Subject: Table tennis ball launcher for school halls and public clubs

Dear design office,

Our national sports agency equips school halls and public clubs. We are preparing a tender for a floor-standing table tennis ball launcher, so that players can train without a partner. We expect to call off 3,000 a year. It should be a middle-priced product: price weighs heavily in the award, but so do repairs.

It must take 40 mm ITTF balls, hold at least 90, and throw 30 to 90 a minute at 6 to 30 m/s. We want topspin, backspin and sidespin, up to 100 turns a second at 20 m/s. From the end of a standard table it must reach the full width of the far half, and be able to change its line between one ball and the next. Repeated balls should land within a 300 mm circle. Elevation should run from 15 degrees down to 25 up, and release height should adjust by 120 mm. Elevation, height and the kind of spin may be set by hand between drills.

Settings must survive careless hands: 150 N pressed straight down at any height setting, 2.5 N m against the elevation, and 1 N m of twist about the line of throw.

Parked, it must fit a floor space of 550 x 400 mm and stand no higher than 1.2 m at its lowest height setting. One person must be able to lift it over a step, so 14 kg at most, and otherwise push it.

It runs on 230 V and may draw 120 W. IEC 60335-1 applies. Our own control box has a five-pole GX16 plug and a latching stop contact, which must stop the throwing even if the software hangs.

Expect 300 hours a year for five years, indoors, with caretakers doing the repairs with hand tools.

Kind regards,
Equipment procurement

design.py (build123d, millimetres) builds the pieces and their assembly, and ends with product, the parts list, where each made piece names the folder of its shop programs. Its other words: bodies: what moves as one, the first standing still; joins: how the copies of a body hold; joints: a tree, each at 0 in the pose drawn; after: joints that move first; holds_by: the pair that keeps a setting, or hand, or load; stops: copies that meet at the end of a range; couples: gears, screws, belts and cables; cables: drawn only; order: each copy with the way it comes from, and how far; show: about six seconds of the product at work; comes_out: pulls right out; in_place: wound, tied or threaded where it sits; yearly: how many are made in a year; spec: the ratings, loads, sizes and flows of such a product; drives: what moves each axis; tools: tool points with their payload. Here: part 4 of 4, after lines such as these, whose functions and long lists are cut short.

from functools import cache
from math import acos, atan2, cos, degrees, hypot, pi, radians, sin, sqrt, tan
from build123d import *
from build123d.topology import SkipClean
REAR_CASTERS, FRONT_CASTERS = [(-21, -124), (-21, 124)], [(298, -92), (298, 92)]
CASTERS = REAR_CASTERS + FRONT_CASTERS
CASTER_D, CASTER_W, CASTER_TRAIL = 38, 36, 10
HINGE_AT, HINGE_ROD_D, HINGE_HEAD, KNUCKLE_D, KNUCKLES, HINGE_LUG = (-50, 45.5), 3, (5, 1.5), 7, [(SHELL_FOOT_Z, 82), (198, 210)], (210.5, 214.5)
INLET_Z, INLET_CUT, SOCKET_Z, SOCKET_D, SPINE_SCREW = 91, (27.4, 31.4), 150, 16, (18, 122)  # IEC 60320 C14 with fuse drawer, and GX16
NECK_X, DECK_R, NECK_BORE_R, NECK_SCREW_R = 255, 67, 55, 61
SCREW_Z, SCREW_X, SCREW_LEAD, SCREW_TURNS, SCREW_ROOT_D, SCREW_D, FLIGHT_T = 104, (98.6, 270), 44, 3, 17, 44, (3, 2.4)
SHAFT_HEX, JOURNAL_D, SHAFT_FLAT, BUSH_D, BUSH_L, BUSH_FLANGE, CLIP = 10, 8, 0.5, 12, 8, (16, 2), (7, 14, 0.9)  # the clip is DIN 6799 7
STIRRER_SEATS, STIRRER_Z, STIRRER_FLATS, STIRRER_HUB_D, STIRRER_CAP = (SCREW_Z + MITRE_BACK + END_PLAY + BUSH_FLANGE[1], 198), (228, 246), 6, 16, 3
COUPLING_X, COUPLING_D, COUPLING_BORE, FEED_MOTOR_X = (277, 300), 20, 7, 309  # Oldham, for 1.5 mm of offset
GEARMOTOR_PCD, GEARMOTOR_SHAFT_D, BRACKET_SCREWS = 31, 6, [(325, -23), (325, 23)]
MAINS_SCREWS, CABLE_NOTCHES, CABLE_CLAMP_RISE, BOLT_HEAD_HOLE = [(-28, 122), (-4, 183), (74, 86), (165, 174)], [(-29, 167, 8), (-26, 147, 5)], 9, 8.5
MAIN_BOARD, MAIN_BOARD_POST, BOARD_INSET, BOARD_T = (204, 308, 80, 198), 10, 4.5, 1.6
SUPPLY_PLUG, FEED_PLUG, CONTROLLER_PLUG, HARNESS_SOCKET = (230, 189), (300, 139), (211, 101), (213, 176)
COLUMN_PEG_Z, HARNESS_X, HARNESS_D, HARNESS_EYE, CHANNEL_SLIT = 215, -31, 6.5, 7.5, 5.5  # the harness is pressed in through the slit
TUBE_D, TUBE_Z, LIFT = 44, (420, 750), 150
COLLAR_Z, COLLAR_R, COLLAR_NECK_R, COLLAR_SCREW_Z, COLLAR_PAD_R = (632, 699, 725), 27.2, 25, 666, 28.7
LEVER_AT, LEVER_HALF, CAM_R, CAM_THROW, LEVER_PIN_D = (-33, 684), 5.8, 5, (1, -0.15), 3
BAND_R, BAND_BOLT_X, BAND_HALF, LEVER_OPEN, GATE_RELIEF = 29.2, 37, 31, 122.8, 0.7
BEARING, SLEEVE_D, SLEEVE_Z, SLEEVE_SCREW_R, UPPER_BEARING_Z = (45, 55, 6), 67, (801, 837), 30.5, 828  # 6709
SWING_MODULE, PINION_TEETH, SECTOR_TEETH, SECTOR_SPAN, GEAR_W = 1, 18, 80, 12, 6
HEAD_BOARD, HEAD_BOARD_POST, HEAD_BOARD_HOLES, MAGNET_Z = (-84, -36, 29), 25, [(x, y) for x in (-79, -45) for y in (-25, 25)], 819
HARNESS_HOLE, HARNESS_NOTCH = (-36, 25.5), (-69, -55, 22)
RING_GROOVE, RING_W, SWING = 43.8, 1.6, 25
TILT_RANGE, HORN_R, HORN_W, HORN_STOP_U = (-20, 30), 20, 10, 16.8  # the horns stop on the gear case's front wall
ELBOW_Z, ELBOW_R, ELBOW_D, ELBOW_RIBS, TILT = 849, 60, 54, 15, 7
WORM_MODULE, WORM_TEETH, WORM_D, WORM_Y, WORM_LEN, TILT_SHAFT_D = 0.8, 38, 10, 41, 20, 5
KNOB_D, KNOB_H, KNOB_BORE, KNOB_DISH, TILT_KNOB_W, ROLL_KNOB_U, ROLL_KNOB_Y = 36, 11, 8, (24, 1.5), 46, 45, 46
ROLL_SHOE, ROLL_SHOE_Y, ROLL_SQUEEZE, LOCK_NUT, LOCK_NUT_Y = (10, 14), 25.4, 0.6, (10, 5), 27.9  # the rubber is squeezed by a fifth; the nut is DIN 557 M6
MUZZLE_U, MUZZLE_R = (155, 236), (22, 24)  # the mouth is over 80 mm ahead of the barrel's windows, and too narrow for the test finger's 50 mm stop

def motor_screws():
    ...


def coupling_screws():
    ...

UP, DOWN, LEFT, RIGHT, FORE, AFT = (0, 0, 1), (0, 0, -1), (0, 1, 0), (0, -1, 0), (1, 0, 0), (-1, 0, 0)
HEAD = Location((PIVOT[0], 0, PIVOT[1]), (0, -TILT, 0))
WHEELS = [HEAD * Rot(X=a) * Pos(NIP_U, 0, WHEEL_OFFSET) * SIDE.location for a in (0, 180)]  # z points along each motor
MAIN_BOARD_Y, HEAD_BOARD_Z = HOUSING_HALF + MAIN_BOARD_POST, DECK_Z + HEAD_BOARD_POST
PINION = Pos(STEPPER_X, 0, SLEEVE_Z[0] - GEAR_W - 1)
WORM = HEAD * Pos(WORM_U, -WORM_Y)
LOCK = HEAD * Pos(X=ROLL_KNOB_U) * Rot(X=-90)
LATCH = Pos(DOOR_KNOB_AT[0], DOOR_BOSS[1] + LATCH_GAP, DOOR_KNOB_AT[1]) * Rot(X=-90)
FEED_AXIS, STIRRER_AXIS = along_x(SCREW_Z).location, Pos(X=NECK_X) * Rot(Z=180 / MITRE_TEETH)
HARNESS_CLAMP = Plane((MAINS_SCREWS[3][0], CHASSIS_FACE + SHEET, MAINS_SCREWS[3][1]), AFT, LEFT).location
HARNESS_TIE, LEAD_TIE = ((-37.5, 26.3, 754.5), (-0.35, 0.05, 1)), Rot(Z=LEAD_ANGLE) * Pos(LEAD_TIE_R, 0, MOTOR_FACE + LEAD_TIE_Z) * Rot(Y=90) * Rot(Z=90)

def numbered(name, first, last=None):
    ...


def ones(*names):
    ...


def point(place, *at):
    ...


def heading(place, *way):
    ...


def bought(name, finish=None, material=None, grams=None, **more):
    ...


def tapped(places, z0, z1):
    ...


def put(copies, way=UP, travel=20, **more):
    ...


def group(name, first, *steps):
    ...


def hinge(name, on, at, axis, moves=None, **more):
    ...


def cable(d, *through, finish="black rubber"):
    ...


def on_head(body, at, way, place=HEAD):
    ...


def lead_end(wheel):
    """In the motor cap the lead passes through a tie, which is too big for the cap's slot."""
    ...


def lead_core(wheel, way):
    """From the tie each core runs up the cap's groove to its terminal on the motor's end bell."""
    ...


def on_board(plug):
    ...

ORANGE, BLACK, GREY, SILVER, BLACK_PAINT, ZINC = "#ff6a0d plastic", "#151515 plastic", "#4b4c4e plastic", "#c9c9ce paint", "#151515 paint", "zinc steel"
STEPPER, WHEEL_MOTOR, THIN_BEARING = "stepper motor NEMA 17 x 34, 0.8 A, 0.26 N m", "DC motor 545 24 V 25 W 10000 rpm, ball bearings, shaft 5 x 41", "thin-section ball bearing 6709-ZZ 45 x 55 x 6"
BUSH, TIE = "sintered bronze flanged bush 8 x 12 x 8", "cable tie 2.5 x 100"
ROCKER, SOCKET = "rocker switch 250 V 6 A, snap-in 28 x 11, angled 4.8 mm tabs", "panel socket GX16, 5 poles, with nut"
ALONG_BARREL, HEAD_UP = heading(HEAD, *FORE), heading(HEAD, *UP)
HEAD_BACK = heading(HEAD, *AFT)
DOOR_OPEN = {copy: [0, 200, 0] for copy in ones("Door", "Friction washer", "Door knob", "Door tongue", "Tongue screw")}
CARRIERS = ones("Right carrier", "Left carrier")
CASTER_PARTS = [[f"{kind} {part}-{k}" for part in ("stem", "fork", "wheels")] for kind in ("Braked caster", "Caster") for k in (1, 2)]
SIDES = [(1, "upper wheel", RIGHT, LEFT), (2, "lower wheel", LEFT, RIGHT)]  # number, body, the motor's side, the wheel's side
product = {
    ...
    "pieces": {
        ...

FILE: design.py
        "Wheel motor": bought(WHEEL_MOTOR, ZINC, "steel", 155, threads=tapped(motor_screws(), 0, 4)),
        "Wheel motor shaft": bought(WHEEL_MOTOR, "steel", "steel", 13),
        "Swing bearing inner ring": bought(THIN_BEARING, "steel", "steel", 11),
        "Swing bearing outer ring": bought(THIN_BEARING, "steel", "steel", 14),
        "Snap ring": bought("flat-wire snap ring SW 45", "blackened steel", "spring steel", 4, flexible=True),
        "Feed bush": bought(BUSH, "bronze", "sintered bronze", 4.5),
        "Stirrer bush": bought(BUSH, "bronze", "sintered bronze", 4.5),
        "Coupling": bought("Oldham coupling 20 x 23, bores 8 and 6, 1.2 N m", "aluminium", "aluminium", 14,
                           threads=[{"male": False, "d": 3, "pitch": 0.5, "from": [-COUPLING_D / 2, 0, z], "to": [-d / 2, 0, z]} for z, d in zip(coupling_screws(), (JOURNAL_D, GEARMOTOR_SHAFT_D))]),
        "Hinge bush": bought("polymer flanged bush 3 x 4.5 x 5, flange 7.5 x 0.75", BLACK, "PA6", 0.1),
        "Hinge rod retainer": bought("push-on retaining washer for a 3 mm shaft", "blackened steel", "spring steel", 0.1),
        "Elbow hose": bought("corrugated hose 43 x 54 with cuffs, least bend radius 40", "black rubber", "TPE", 36),
        "Power supply": bought("enclosed power supply 100-240 V to 24 V 5 A 120 W, fused, covered terminals", BLACK, "PC V0", 360),
        "Mains inlet": bought("mains inlet IEC 60320 C14 with fuse drawer and T2A fuse, snap-in, insulated tabs", BLACK, "PA6 V0", 12),
        "Mains switch": bought(ROCKER, BLACK, "PA6 V0", 6),
        "Mains switch rocker": bought(ROCKER, "red plastic", "PC", 1),
        "Switch receptacle": bought("fully insulated push-on receptacle 4.8 x 0.8", "blue plastic", "PA6 V0", 0.7),
        "Controller socket": bought(SOCKET, "chrome", "zinc", 10, threads=[{"male": True, "d": SOCKET_D, "pitch": 1, "from": [0, 0, 0], "to": [0, 0, -10]}]),
        "Socket nut": bought("thin nut M16 x 1 for GX16", "chrome", "brass", 3, threads=[{"male": False, "d": SOCKET_D, "pitch": 1, "from": [0, 0, 0], "to": [0, 0, 3]}]),
        "Grommet": bought("grommet 8 x 12", "black rubber", "rubber", 1),
        "Earth ring terminal": bought("crimp ring terminal M4", "tin", "copper", 0.4),
        "Home magnet": bought("MAGNET 6x3"),
        "Lever pin": bought("coiled spring pin ISO 8751 3 x 18", "blackened steel", "spring steel", 0.5),
        "Cross pin": bought("slotted spring pin ISO 8752 3 x 14", "blackened steel", "spring steel", 0.5),
        "Lock nut": bought("square nut DIN 557 M6", ZINC, "steel", 2.8, threads=[{"male": False, "d": 6, "pitch": 1, "from": [0, 0, 0], "to": [0, 0, LOCK_NUT[1]]}]),
        "Harness clamp": bought("cable clamp 6.5 mm, for an M3 screw", BLACK, "PA6", 0.4),
        "Cuff tie": bought("cable tie 2.5 x 200", BLACK, "PA6", 0.4),
        "Harness tie": bought(TIE, BLACK, "PA6", 0.1),
        "Lead tie": bought(TIE, BLACK, "PA6", 0.1),
        "Detent lock washer": bought("toothed lock washer DIN 6798 A M2", ZINC, "spring steel", 0.03),
        "Friction washer": bought("EPDM foam washer 8.4 x 14 x 2.2", "black rubber", "foam", 0.05),
        "Earth lock washer": bought("toothed lock washer DIN 6798 A M4", ZINC, "spring steel", 0.2),
        "Main board standoff": bought(f"STANDOFF M3x{MAIN_BOARD_POST}"),
        "Head board standoff": bought(f"STANDOFF M3x{HEAD_BOARD_POST}"),
        # Set screws, and the machine screws of the motors, the swing unit, the head and the collar, go in with threadlocker.
        **{name: {"bought": standard, "finish": "stainless steel"} for name, standard in (("Collar screw", "ISO7380 M4x6"), ("Key screw", "ISO7380 M4x8"), ("Band bolt", "ISO7380 M5x45"))},
        **{name: bought(standard) for standard, names in {
            "CLINCH M4": ["Chassis nut", "Spine nut", "Pivot nut"], "CLINCH M3": ["Supply nut", "Fin nut", "Mains cover nut", "Deck nut", "Worm wheel nut", "Cap nut"],
            "INSERT M4x4": ["Collar insert"], "INSERT M3x6": ["Plate insert"], "INSERT M2x3": ["Lid insert"],
            "ISO7040 M5": ["Band nut"], "ISO4762 M4x65": ["Housing bolt"], "ISO2338 4x8": ["Swing stop pin"], "DIN6799 7": ["Shaft clip"],
            "ISO7045 M4x6": ["Earth screw", "Gap screw"], "ISO7045 M4x8": ["Tongue screw"], "ISO7045 M4x10": ["Foot screw"],
            "ISO7380 M4x8": ["Spine screw"], "ISO7380 M4x12": ["Pivot screw"], "ISO7380 M3x5": ["Motor screw"], "ISO7380 M3x6": ["Gearmotor screw"], "ISO7380 M3x8": ["Stirrer screw"],
            "ISO7045 M3x6": ["Main board screw", "Head board screw", "Mains cover screw", "Deck screw", "Stepper screw", "Cap screw"], "ISO7045 M3x8": ["Sector screw", "Fin screw", "Box screw", "Harness clamp screw"],
            "ISO7045 M3x10": ["Supply screw", "Plate screw"], "ISO7045 M3x14": ["Yoke screw", "Worm wheel screw"], "ISO7045 M2x6": ["Lid screw"], "ISO7045 M2x2.5": ["Detent screw"],
            "TAPPING 2.9x9.5": ["Cover screw", "Hook screw"], "TAPPING 2.9x13": ["Neck ring screw", "Shell screw", "Neck screw", "Carrier screw"], "TAPPING 2.2x6.5": ["Hood screw"],
            "ISO4026 M3x3": ["Worm set screw"], "ISO4026 M3x4": ["Pinion set screw"], "ISO4026 M3x6": ["Coupling set screw"], "ISO4026 M3x8": ["Hub set screw"],
        }.items() for name in names},
    },
    "bodies": {
        "base": ones("Base plate"),
        **{f"caster {k}": [fork] for k, (_, fork, _) in enumerate(CASTER_PARTS, 1)},
        **{f"caster wheel {k}": [wheels] for k, (*_, wheels) in enumerate(CASTER_PARTS, 1)},
        "door": ones("Door", "Friction washer"),
        "latch": ones("Door knob", "Door tongue", "Tongue screw"),
        "feed": [*ones("Feed shaft", "Mitre gear", "Cross pin", "Shaft clip", "Coupling", "Feed gearmotor shaft"), *numbered("Feed screw", SCREW_TURNS), *numbered("Coupling set screw", 2)],
        "stirrer": [*ones("Stirrer shaft", "Stirrer", "Stirrer screw"), "Mitre gear-2", "Cross pin-2", "Shaft clip-2"],
        "height lock": ones("Lock lever"),
        "mast": [*ones("Inner tube", "Spindle", "Swing stop pin", "Bearing spacer", "Deck", "Swing stepper", "Snap ring", "Head board", "Right box half", "Left box half", "Box lid", "Harness tie"), *numbered("Deck screw", 3), *numbered("Deck nut", 2), *numbered("Lid insert", 4), *numbered("Stepper screw", 4),
                 *numbered("Swing bearing inner ring", 2), *numbered("Head board standoff", 4), *numbered("Head board screw", 4), *numbered("Box screw", 2), *numbered("Lid screw", 4)],
        "swing motor": ones("Swing stepper shaft", "Pinion", "Pinion set screw"),
        "swing": [*ones("Sleeve", "Home magnet", "Sector", "Hose spigot", "Yoke", "Elbow hose", "Cuff tie", "Worm wheel", "Pivot bush", "Pivot screw", "Pivot nut"), *numbered("Swing bearing outer ring", 2),
                  *numbered("Sector screw", 4), *numbered("Yoke screw", 4), *numbered("Worm wheel screw", 2), *numbered("Worm wheel nut", 2)],
        "tilt": [*ones("Right neck", "Left neck", "Roll tube"), "Cuff tie-2", *numbered("Neck screw", 2)],
        "tilt knob": ones("Worm", "Worm set screw", "Tilt shaft", "Knob"),
        "roll": [*ones("Right carrier", "Left carrier", "Barrel", "Barrel collar", "Muzzle", "Ball detent", "Detent lock washer", "Detent screw", "Lock nut", "Roll shoe", "Roll shoe plate"),
                 *(c for name in ("Hood screw", "Plate screw", "Plate insert") for c in numbered(name, 6)),
                 *(c for name in ("Roll bush", "Motor plate", "Wheel motor", "Wheel guard", "Motor cap", "Wheel hood", "Lead tie") for c in numbered(name, 2)),
                 *(c for name in ("Carrier screw", "Motor screw", "Gap screw", "Cap screw", "Cap nut") for c in numbered(name, 4))],
        "roll lock": ["Lock stud-1", "Knob-2"],
        **{body: [f"{name}-{k}" for name in ("Wheel motor shaft", "Wheel hub", "Tyre", "Hub set screw")] for k, body, *_ in SIDES},
    },
    "joins": [
        *([part, "Board plate-1", "press"] for part in numbered("Main board standoff", 4) + ["Mains cover nut-4"]),
        *([part, "Deck-1", "press"] for part in numbered("Head board standoff", 4) + numbered("Deck nut", 2)),
        *([nut, "Right chassis-1", "press"] for nut in numbered("Chassis nut", 10) + numbered("Supply nut", 2) + ones("Fin nut", "Spine nut")),
        *([nut, "Left chassis-1", "press"] for nut in numbered("Mains cover nut", 3) + ["Spine nut-2"]),
        *([nut, "Yoke-1", "press"] for nut in numbered("Worm wheel nut", 2) + ones("Pivot nut")),
        *([f"Cap nut-{k}", f"Wheel guard-{(k + 1) // 2}", "press"] for k in (1, 2, 3, 4)),
        *([insert, "Collar-1", "press"] for insert in numbered("Collar insert", 3)),  # knurled and melted in
        *([f"Plate insert-{k}", CARRIERS[k > 3], "press"] for k in range(1, 7)),  # knurled and melted in
        *([insert, "Box lid-1", "press"] for insert in numbered("Lid insert", 4)),  # knurled and melted in
        *([ring, "Sleeve-1", "press"] for ring in numbered("Swing bearing outer ring", 2)),
        *([f"{part}-{k}", shaft, how] for k, shaft in enumerate(ones("Feed shaft", "Stirrer shaft"), 1) for part, how in (("Cross pin", "press"), ("Shaft clip", "snap"))),
        *([receptacle, "Mains switch-1", "press"] for receptacle in numbered("Switch receptacle", 2)),
        *([tie, "Elbow hose-1", "clamp"] for tie in numbered("Cuff tie", 2)),
        *([f"Tyre-{k}", f"Wheel hub-{k}", "overmould"] for k in (1, 2)),
        *([f"{a}-1", f"{b}-1", how] for a, b, how in [
            ("Swing stop pin", "Spindle", "press"), ("Foot ring", "Spine", "glue"), ("Hinge bush", "Base plate", "press"), ("Hinge rod retainer", "Hinge rod", "press"), ("Basin", "Neck ring", "rests"),
            ("Swing bearing inner ring", "Spindle", "press"), ("Column", "Right feed housing", "clamp"), ("Lock shoe", "Shoe plate", "glue"), ("Elbow hose", "Roll tube", "press"),
            ("Mains inlet", "Spine", "snap"), ("Mains switch", "Right shell", "snap"), ("Lever pin", "Collar", "press"), ("Clamp band", "Collar", "clamp"),
            ("Inner tube", "Spindle", "glue"), ("Snap ring", "Spindle", "snap"), ("Home magnet", "Sleeve", "glue"), ("Elbow hose", "Hose spigot", "press"),
            ("Roll tube", "Right neck", "clamp"), ("Knob", "Tilt shaft", "press"), ("Barrel collar", "Barrel", "glue"), ("Muzzle", "Barrel", "glue"), ("Roll shoe", "Roll shoe plate", "glue")]),
        ["Knob-2", "Lock stud-1", "press"],
    ],

    "joints": [
        *(hinge(f"caster {k}", "base", (x, y, 40), UP, holds_by="hand") for k, (x, y) in enumerate(CASTERS, 1)),
        *(hinge(f"caster wheel {k}", f"caster {k}", (x, y - CASTER_TRAIL * y / abs(y), CASTER_D / 2), FORE, **({"holds_by": CASTER_PARTS[k - 1][1:]} if (x, y) in REAR_CASTERS else {})) for k, (x, y) in enumerate(CASTERS, 1)),
        hinge("door", "base", (*HINGE_AT, 140), UP, range=[0, 128], after={"latch": 90}, holds_by="hand"),
        hinge("latch", "door", point(LATCH, 0, 0, 0), LEFT, holds_by=ones("Friction washer", "Door knob")),
        hinge("feed", "base", (SCREW_X[1], 0, SCREW_Z), FORE),
        hinge("stirrer", "base", (NECK_X, 0, sum(STIRRER_SEATS) / 2), UP),
        hinge("height lock", "base", (LEVER_AT[0], 0, LEVER_AT[1]), RIGHT, range=[0, LEVER_OPEN], holds_by=ones("Lock lever", "Shoe plate")),
        {"name": "height", "type": "slide", "on": "base", "moves": "mast", "at": [0, 0, COLLAR_Z[1]], "axis": list(UP), "range": [0, LIFT], "after": {"height lock": LEVER_OPEN}, "holds_by": ones("Lock shoe", "Inner tube")},
        hinge("swing", "mast", (0, 0, SLEEVE_Z[0] + 16), UP, range=[-SWING, SWING]),
        hinge("swing motor", "mast", point(PINION, 0, 0, 0), UP),
        hinge("tilt knob", "tilt", point(WORM, 0, 0, 0), HEAD_UP, range=[(TILT - end) * WORM_TEETH for end in TILT_RANGE[::-1]]),
        hinge("tilt", "swing", point(HEAD, 0, 0, 0), RIGHT, range=[end - TILT for end in TILT_RANGE], holds_by=ones("Worm", "Worm wheel"), flexes="Elbow hose-1"),  # it turns on two pivots, and the hose bends with it
        hinge("roll", "tilt", point(HEAD, ROLL_KNOB_U, 0, 0), ALONG_BARREL, range=[-90, 90], after={"roll lock": 360}, holds_by=ones("Roll shoe", "Roll tube")),
        {"name": "roll lock", "type": "screw", "on": "roll", "moves": "roll lock", "at": point(LOCK, 0, 0, LOCK_NUT_Y + 2), "axis": list(LEFT), "pitch": 1, "range": [0, 2300], "comes_out": True},
        *(hinge(body, "roll", point(WHEELS[k - 1], 0, 0, 0), side) for k, body, side, _ in SIDES),
    ],
    "stops": [
        {"joint": "height", "at": 0, "between": ones("Spindle", "Collar")},
        {"joint": "height", "at": LIFT, "between": ones("Inner tube", "Key screw")},
        {"joint": "height lock", "at": 0, "between": ones("Lock lever", "Clamp band")},
        {"joint": "height lock", "at": LEVER_OPEN, "between": ones("Lock lever", "Controller hook")},
        *({"joint": "tilt", "at": end - TILT, "between": ones("Right neck", "Yoke")} for end in TILT_RANGE),
        {"joint": "roll", "at": -90, "between": ones("Left carrier", "Left neck")},
        {"joint": "roll", "at": 90, "between": ones("Right carrier", "Right neck")},
    ],
    "couples": [
        {"follows": "stirrer", "drive": "feed", "ratio": 1, "between": ["Mitre gear-2", "Mitre gear-1"]},
        {"follows": "swing motor", "drive": "swing", "ratio": -SECTOR_TEETH / PINION_TEETH, "between": ones("Pinion", "Sector")},
        {"follows": "tilt", "drive": "tilt knob", "ratio": -1 / WORM_TEETH, "between": ones("Worm wheel", "Worm")},
    ],
    "drives": [  # each peak is what the driver's current limit lets the motor give
        {"joint": "feed", "by": ones("Feed gearmotor", "Feed gearmotor shaft"), "rated": 0.6, "peak": 0.9, "speed": 600},
        {"joint": "swing", "by": ones("Swing stepper", "Swing stepper shaft"), "rated": 0.8, "peak": 1.1, "speed": 180},
        *({"joint": body, "by": [f"Wheel motor-{k}", f"Wheel motor shaft-{k}"], "rated": 0.022, "peak": 0.029, "speed": 60000} for k, body, *_ in SIDES),
    ],
    "tools": [{"on": "Muzzle-1", "at": point(HEAD, MUZZLE_U[1], 0, 0), "payload_kg": 0.0027}],
    # Rails: mains 100-240 V, 1 A, from the inlet through its T2A fuse and the rocker (live) to the supply; the earth wire has its own screw on the chassis.
    #   All 230 V wiring lies behind the screwed mains cover, or between the right chassis and the screwed right shell.
    #   24 V, 5 A, from the supply to main board J1. F2 (T4A) feeds the wheel drivers: 2.8 A at most. F1 (T2A) feeds the feeder (0.6 A, 0.9 A stalled),
    #   the stepper (0.45 A), the 5 V regulator (0.1 A), the controller (0.05 A) and the relay's coil (0.02 A): 1.2 A at work, 1.5 A in a jam. All together 4.3 A at most.
    # Stop key: a latching break contact in the controller, in series with the coil of relay K1 (J3.1 to J3.5). Pressed, or with the controller unplugged,
    #   K1 cuts both motor rails and lays the wheels' rail on the brake resistor, whatever the microcontroller does.
    # Wheel motors: drivers U3 and U4, each limited to 1.4 A, through the harness (J4 to head board J1) and the two leads from head board J2 and J3.
    #   Both inputs of each are driven, so they brake as well; Q1 then switches the brake resistor in to take the wheels' energy.
    # Swing stepper: module A1, 0.8 A a phase, through the harness and head board J4. Home switch: U1 of the head board, through the harness.
    # Feed gearmotor and its encoder: driver U5, limited to 0.9 A, through J2. Controller: the rear socket, through J3.
    # The harness has 12 cores of 0.25 mm2 and is laid in sideways with both plugs on. It is clamped next to J4, slides in the column's channel, and its loop behind the door gives the height's travel.
    # Each wheel lead hangs in a loop under the deck, and slides through the lid's slot as the head rolls and tilts.
    # The motors have no holding brakes, and there is no fan.
    "cables": [
        cable(3, ("base", (-29, -7, 94), FORE), ("base", (-17, -9, 106), UP), ("base", (-27, -20, 126), (-0.3, -1, 0.2)), ("base", (-27, -31, 128), RIGHT), ("base", (-23, -41, 140), UP), ("base", (-24, -38, 190), UP), ("base", (-13, -36.4, 203), FORE), finish="brown rubber"),
        cable(3, ("base", (35, -36.4, 203), FORE), ("base", (46, -39, 198), (1, 0.2, -0.7)), ("base", (51, -29, 193.5), LEFT), ("base", (56, -19, 196), (1, 0.5, 0.2)), ("base", (67, -17, 197), FORE), finish="brown rubber"),
        cable(3, ("base", (-29, 7, 94), FORE), ("base", (-15, 2, 108), (0, -0.4, 1)), ("base", (-24, -17, 129), (-0.4, -1, 0.2)), ("base", (-27, -31, 131), RIGHT), ("base", (-14, -41, 138), (1, 0, 0.4)), ("base", (38, -40, 178), (1, 0, 1)), ("base", (53, -29, 190), LEFT),
              ("base", (58, -17, 191), (1, 0.6, 0)), ("base", (67, -13, 192), FORE), finish="blue rubber"),
        cable(3, ("base", (-29, 0, 98), FORE), ("base", (-5, -14, 96), (1, -0.7, 0)), ("base", (15.5, -26, 95), FORE), finish="green rubber"),
        cable(4, ("base", (174, -14, 207), FORE), ("base", (187, 0, 207), LEFT), ("base", (188, 34, 207), LEFT), ("base", (210, 60, 201), (1, 0.2, -0.5)), on_board(SUPPLY_PLUG)),
        cable(4, ("base", (362, 0, 119), UP), ("base", (345, 18, 134), (-1, 1, 0)), ("base", (316, 60, 139), (-1, 0.4, 0)), on_board(FEED_PLUG)),
        cable(4, ("base", (-40, 0, SOCKET_Z), FORE), ("base", (-27, 14, 148), LEFT), ("base", (-26, 30, 147), LEFT), ("base", (-10, 46, 147), FORE), ("base", (140, 46, 115), FORE), ("base", (195, 60, 102), (1, 0.3, 0)), on_board(CONTROLLER_PLUG)),
        cable(HARNESS_D, ("base", (MAIN_BOARD[0] + 2, MAIN_BOARD_Y + 5.5, HARNESS_SOCKET[1]), AFT), *(("base", point(HARNESS_CLAMP, x, CABLE_CLAMP_RISE, HARNESS_D / 2 + 1), AFT) for x in (-5, 5)),
              ("base", (128, 39, 150), DOWN), ("base", (128, 39, 104), DOWN), ("base", (104, 39, 80), AFT), ("base", (84, 39, 80), AFT), ("base", (60, 39, 104), UP), ("base", (60, 39, 168), UP),
              ("base", (36, 39, 192), AFT), ("base", (-10.5, 46, 167), AFT), ("base", (-29.5, 31, 167), (-0.2, -1, 0)), ("base", (-30, 22, 167), RIGHT), ("base", (HARNESS_X, 0, 189), UP),
              ("base", (HARNESS_X, 0, 240), UP), ("mast", (HARNESS_X, 0, 470), UP), ("mast", (HARNESS_X, 0, 642), UP), ("mast", (-28, 17, 674), (0.1, 0.6, 1)), ("mast", (-27, 24, 712), UP), ("mast", (*HARNESS_HOLE, 746), (-0.05, 0, 1)), ("mast", *HARNESS_TIE),
              ("mast", (-60, 27, 782), (-0.2, 0, 1)), ("mast", (-62, 26.5, 818), UP), ("mast", (-70, 15, 846), (-0.3, -1, 0)), ("mast", (-76, 0, 822), DOWN)),
        cable(3, ("mast", (-70.35, 0, 760), AFT), ("mast", (-79, -12, 764), RIGHT), ("mast", (-67, -28, 780), UP), ("mast", (-66.5, -27, 818), UP), ("mast", (-64, -17, 834), LEFT), ("mast", (-62, -6, 821), DOWN)),
        cable(3, ("mast", (-52, -12, 821), UP), ("mast", (-56.5, -20.5, 831), (-0.5, -1, 0)), ("mast", (-62, -29, 818), DOWN), ("mast", (-62, -29, 776), DOWN), ("mast", (-40, -29, 753.5), FORE), ("mast", (-20, -28.5, 753), (1, 0, -0.1)), ("mast", (8, -28, 749), FORE), ("mast", (35, -9, 762), (0.3, 0.6, 1)), ("mast", (38.3, -2, 800), UP), ("mast", (39, -2, 838), UP),
              ("mast", (52, -5, 850), (1, -0.2, 0)), ("swing", (75, -16, 857), (0.3, -0.4, 1)), on_head("tilt", (22, -28, -38), (0.4, -0.5, 1)), on_head("roll", (39, -37, -20), (1, 0, 0.5)), on_head("roll", (62, -37, -8), (1, 0, 0.8)),
              on_head("roll", (75, -33, 28), (0.4, 0.1, 1)), on_head("roll", (90, -30.3, 43.3), (0.82, 0.1, 0.57)), *lead_end(WHEELS[0])),
        cable(3, ("mast", (-52, 4, 821), UP), ("mast", (-53, -13, 841), RIGHT), ("mast", (-57.5, -29.5, 818), DOWN), ("mast", (-57.5, -29, 782), DOWN), ("mast", (-38, -29, 760), (1, 0, -0.2)), ("mast", (-16, -29, 757), (1, 0, -0.1)), ("mast", (12, -27, 754), (1, 0.3, 0)), ("mast", (33, -1, 764), (0.3, 0.6, 1)),
              ("mast", (38.3, 2, 800), UP), ("mast", (39, 2, 838), UP), ("mast", (50, 4, 851), (1, 0.2, 0.5)), ("swing", (66, 12, 862), (0.5, 0.4, 1)), on_head("tilt", (20, 22, -40), (1, 0.6, -0.3)), on_head("roll", (36, 32, -68), (1, 0.2, -1)), on_head("roll", (58, 34, -79), FORE),
              on_head("roll", (77, 33, -58), (0.5, 0, 1)), on_head("roll", (92, 30, -47.5), (1, -0.15, -0.15)), *lead_end(WHEELS[1])),
        *(lead_core(wheel, way) for wheel in WHEELS for way in (-1, 1)),
    ],
    "order": [
        {"put": ["Base plate-1"]}, put("Hinge bush-1"),
        *(put(parts, DOWN) for parts in CASTER_PARTS),
        group("right chassis", "Right chassis-1", put(numbered("Chassis nut", 10) + numbered("Supply nut", 2), RIGHT), put("Fin nut-1", LEFT), put("Spine nut-1", FORE)),
        group("left chassis", "Left chassis-1", put("Spine nut-2", FORE), put(numbered("Mains cover nut", 3), RIGHT)),
        group("board plate", "Board plate-1", put(numbered("Main board standoff", 4) + ["Mains cover nut-4"], RIGHT)),
        group("feed screw", "Feed shaft-1", put("Mitre gear-1", FORE, 60), put("Cross pin-1", RIGHT), *(put(turn, AFT, 150) for turn in numbered("Feed screw", SCREW_TURNS)[::-1]), put("Feed bush-1", AFT),
              put("Shaft clip-1", RIGHT), put("Feed bush-2", FORE), put("Coupling-1", FORE), put("Coupling set screw-1", RIGHT)),
        group("stirrer shaft", "Stirrer shaft-1", put("Stirrer bush-2", UP, 60), put("Shaft clip-2", AFT), put("Stirrer bush-1", DOWN, 30), put("Mitre gear-2", DOWN), put("Cross pin-2", heading(STIRRER_AXIS, *AFT))),
        group("feed drive", "@feed screw", put("@stirrer shaft")),  # the gears are meshed as the two shafts are laid in
        # The core is stacked on the bench with the right chassis lying flat: each piece drops onto pegs, spigots or into its seat, and the bolts go in from above.
        group("core", "@right chassis", put(numbered("Grommet", 2), RIGHT), put("Earth lock washer-1", LEFT), put("Earth ring terminal-1", LEFT), put("Earth screw-1", LEFT),
              put("Power supply-1", LEFT), put(numbered("Supply screw", 2), LEFT, 50), put("Right feed housing-1", LEFT, 50), put("@feed drive", LEFT, 40), put("Column-1", LEFT, 40),
              put("Left feed housing-1", LEFT, 40), put("@left chassis", LEFT), put("@board plate", LEFT), put(numbered("Housing bolt", 9), LEFT, 70)),
        put("@core"), put(numbered("Foot screw", 5)),
        group("gearmotor", "Motor bracket-1", put(ones("Feed gearmotor", "Feed gearmotor shaft"), FORE, 30), put(numbered("Gearmotor screw", 3), AFT)),
        put("@gearmotor", FORE, 30), put(numbered("Foot screw", 6, 7)), put("Coupling set screw-2", RIGHT),
        put("Feed cover-1", LEFT), put(numbered("Cover screw", 4), LEFT), put("Main board-1", LEFT), put(numbered("Main board screw", 4), LEFT),
        group("spine", "Spine-1", put("Neck ring-1", UP, 30), put("Funnel-1", DOWN, 170), put(numbered("Neck ring screw", 4), UP, 30)),
        put("@spine", UP, 620), put(numbered("Spine screw", 2), AFT), put("Fin screw-1", RIGHT), put("Foot ring-1", UP, 400), put("Stirrer-1"), put("Stirrer screw-1"),
        put("Controller socket-1", AFT), {"put": ["Socket nut-1"], "path": [[16, 0, 0], [0, 0, 12], [0, 70, 0]]},
        group("door", "Door-1", put("Friction washer-1", LEFT), put("Door knob-1", LEFT, 40)),
        put("@door", LEFT, 60), put("Hinge rod-1", UP, 165), put("Hinge rod retainer-1", DOWN), {"put": ["Door tongue-1"], "path": [[0, -30, 0], [-12, 0, 0], [0, -70, 0]]}, put("Tongue screw-1", RIGHT, 100),
        group("right shell", "Right shell-1", put(ones("Mains switch", "Mains switch rocker"), RIGHT, 30), put("Switch receptacle-1", AFT, 8), put("Switch receptacle-2", FORE, 8)),
        put("@right shell", RIGHT, 60), put(numbered("Shell screw", 4), LEFT, 100, aside=DOOR_OPEN), put("Mains inlet-1", AFT, 30),
        *(put(copies, LEFT, 40, aside=DOOR_OPEN) for copies in ("Mains cover-1", numbered("Mains cover screw", 3), "Harness clamp-1", "Harness clamp screw-1")),
        group("collar", "Collar-1", put("Collar insert-1", RIGHT), put("Collar insert-2", LEFT), put("Collar insert-3", FORE)),
        put("@collar", UP, 50), put("Collar screw-1", RIGHT), put("Collar screw-2", FORE), put("Controller hook-1", AFT), put(numbered("Hook screw", 2), AFT),
        group("shoe", "Lock shoe-1", put("Shoe plate-1", AFT)),
        put("@shoe", UP, 50), put("Lock lever-1", AFT), put("Lever pin-1", RIGHT, 25),
        group("band", "Clamp band-1", put("Band nut-1", DOWN), put("Band bolt-1", RIGHT, 50)),
        put("@band", UP, 30),
        group("sleeve", "Sleeve-1", put("Home magnet-1", AFT), put(["Swing bearing inner ring-1", "Swing bearing outer ring-1"], DOWN), put("Bearing spacer-1", UP, 35), put(["Swing bearing inner ring-2", "Swing bearing outer ring-2"]),
              put("Sector-1", DOWN), put(numbered("Sector screw", 4), DOWN)),
        group("deck", "Deck-1", put("Deck nut-1", LEFT, 10), put("Deck nut-2", RIGHT, 10), put(numbered("Head board standoff", 4), DOWN, 30), put(ones("Swing stepper", "Swing stepper shaft"), DOWN, 30), put(numbered("Stepper screw", 4)), put("Pinion-1"), put("Pinion set screw-1", heading(PINION, *AFT))),
        group("lid", "Box lid-1", put(numbered("Lid insert", 2), RIGHT), put(numbered("Lid insert", 3, 4), LEFT)),
        group("yoke", "Yoke-1", put(numbered("Worm wheel nut", 2), LEFT), put("Pivot nut-1", RIGHT)),
        group("mast", "Spindle-1", put("Swing stop pin-1"), put("@deck", DOWN, 100), put(numbered("Deck screw", 3), DOWN), put("Inner tube-1", DOWN, 30), put("@sleeve", UP, 50), put("Snap ring-1"),
              put("Head board-1"), put(numbered("Head board screw", 4)), put("Right box half-1", RIGHT, 45), put("Left box half-1", LEFT, 45), put("Box screw-1", RIGHT), put("Box screw-2", LEFT),
              {"put": ["Harness tie-1"], "in_place": "tied"}, put("@lid", UP, 40), put(numbered("Lid screw", 2), RIGHT), put(numbered("Lid screw", 3, 4), LEFT), put("Hose spigot-1"), put("@yoke"), put(numbered("Yoke screw", 4))),
        put("@mast", UP, 320), put("Key screw-1", LEFT, 30),
        put("Worm wheel-1", RIGHT), put(numbered("Worm wheel screw", 2), RIGHT), put("Pivot bush-1", LEFT), put("Pivot screw-1", LEFT), put("Elbow hose-1"),
        group("roll tube", "Roll tube-1", put("Roll bush-2", HEAD_BACK, 60), put("Roll bush-1", HEAD_BACK, 40)),
        put("@roll tube", ALONG_BARREL), *({"put": [tie], "in_place": "tied"} for tie in numbered("Cuff tie", 2)),
        group("tilt knob", "Tilt shaft-1", put("Knob-1", HEAD_UP)),
        group("gear case", "Right neck-1", put("Worm-1", LEFT), put("@tilt knob", HEAD_UP, 60), put("Worm set screw-1", LEFT)),
        put("@gear case", RIGHT, 60), put("Left neck-1", LEFT, 50), put(numbered("Neck screw", 2), RIGHT, 30),
        group("roll shoe", "Roll shoe-1", put("Roll shoe plate-1", LEFT)),
        *(step for k, body, side, inside in SIDES for step in (
            group(f"{body} motor", f"Wheel guard-{k}", put(numbered("Cap nut", 2 * k - 1, 2 * k), inside), put([f"Wheel motor-{k}", f"Wheel motor shaft-{k}"], side, 45), put(numbered("Motor screw", 2 * k - 1, 2 * k), inside)),
            group(f"{body} carrier", CARRIERS[k - 1], put(numbered("Plate insert", 3 * k - 2, 3 * k), inside), put(f"Motor plate-{k}", inside, 30), put(numbered("Plate screw", 3 * k - 2, 3 * k), inside),
                  *[put("Lock nut-1", inside, 35), put("@roll shoe", inside, 35)] * (k == 2), put(f"@{body} motor", side, 45), put(numbered("Gap screw", 2 * k - 1, 2 * k), side),
                  put(f"Motor cap-{k}", side, 60), {"put": [f"Lead tie-{k}"], "in_place": "tied"}, put(numbered("Cap screw", 2 * k - 1, 2 * k), side)))),
        group("barrel", "Barrel-1", put("Ball detent-1", HEAD_UP), put("Detent lock washer-1", HEAD_UP), put("Detent screw-1", HEAD_UP)),
        put("@upper wheel carrier", RIGHT, 60), put("@barrel", LEFT, 40), put("@lower wheel carrier", LEFT, 60), put(numbered("Carrier screw", 2), RIGHT, 30), put(numbered("Carrier screw", 3, 4), LEFT, 30),
        put("Barrel collar-1", ALONG_BARREL, 100), put("Muzzle-1", ALONG_BARREL),
        group("roll lock", "Lock stud-1", put("Knob-2", LEFT)),
        put("@roll lock", LEFT),
        *(step for k, body, side, inside in SIDES for step in (
            group(body, f"Wheel hub-{k}", put(f"Tyre-{k}", inside, 45)),  # the tyre is foamed onto the hub in its mould
            put(f"@{body}", inside, 45), put(f"Hub set screw-{k}", ALONG_BARREL), put(f"Wheel hood-{k}", inside, 45), put(numbered("Hood screw", 3 * k - 2, 3 * k), side))),
        put("Basin-1", UP, 40),
    ],
    "show": [
        {"move": {"height lock": LEVER_OPEN, "roll lock": 360}, "seconds": 0.4},
        {"move": {"height": 100, "roll": 45, "tilt knob": 12 * WORM_TEETH}, "seconds": 1.2},
        {"move": {"height lock": 0, "roll lock": 0}, "seconds": 0.4},
        {"move": {"swing": SWING, "feed": 360, "upper wheel": 1800, "lower wheel": 1080}, "seconds": 1, "steady": True},
        {"move": {"swing": -SWING, "feed": 1080, "upper wheel": 5400, "lower wheel": 3240}, "seconds": 2, "steady": True},
        {"move": {"swing": 0, "feed": 1440, "upper wheel": 7200, "lower wheel": 4320}, "seconds": 1, "steady": True},
    ],
    "spec": {"grams": 11000, "volts": 230, "watts": 120, "size": [None, None, 1040], "mates": [["Deck-1", "NEMA 17"]],
             "loads": [{"joint": "tilt", "newton_metres": 2.5}, {"joint": "roll", "newton_metres": 1}, {"joint": "height", "newtons": 150}]},
}
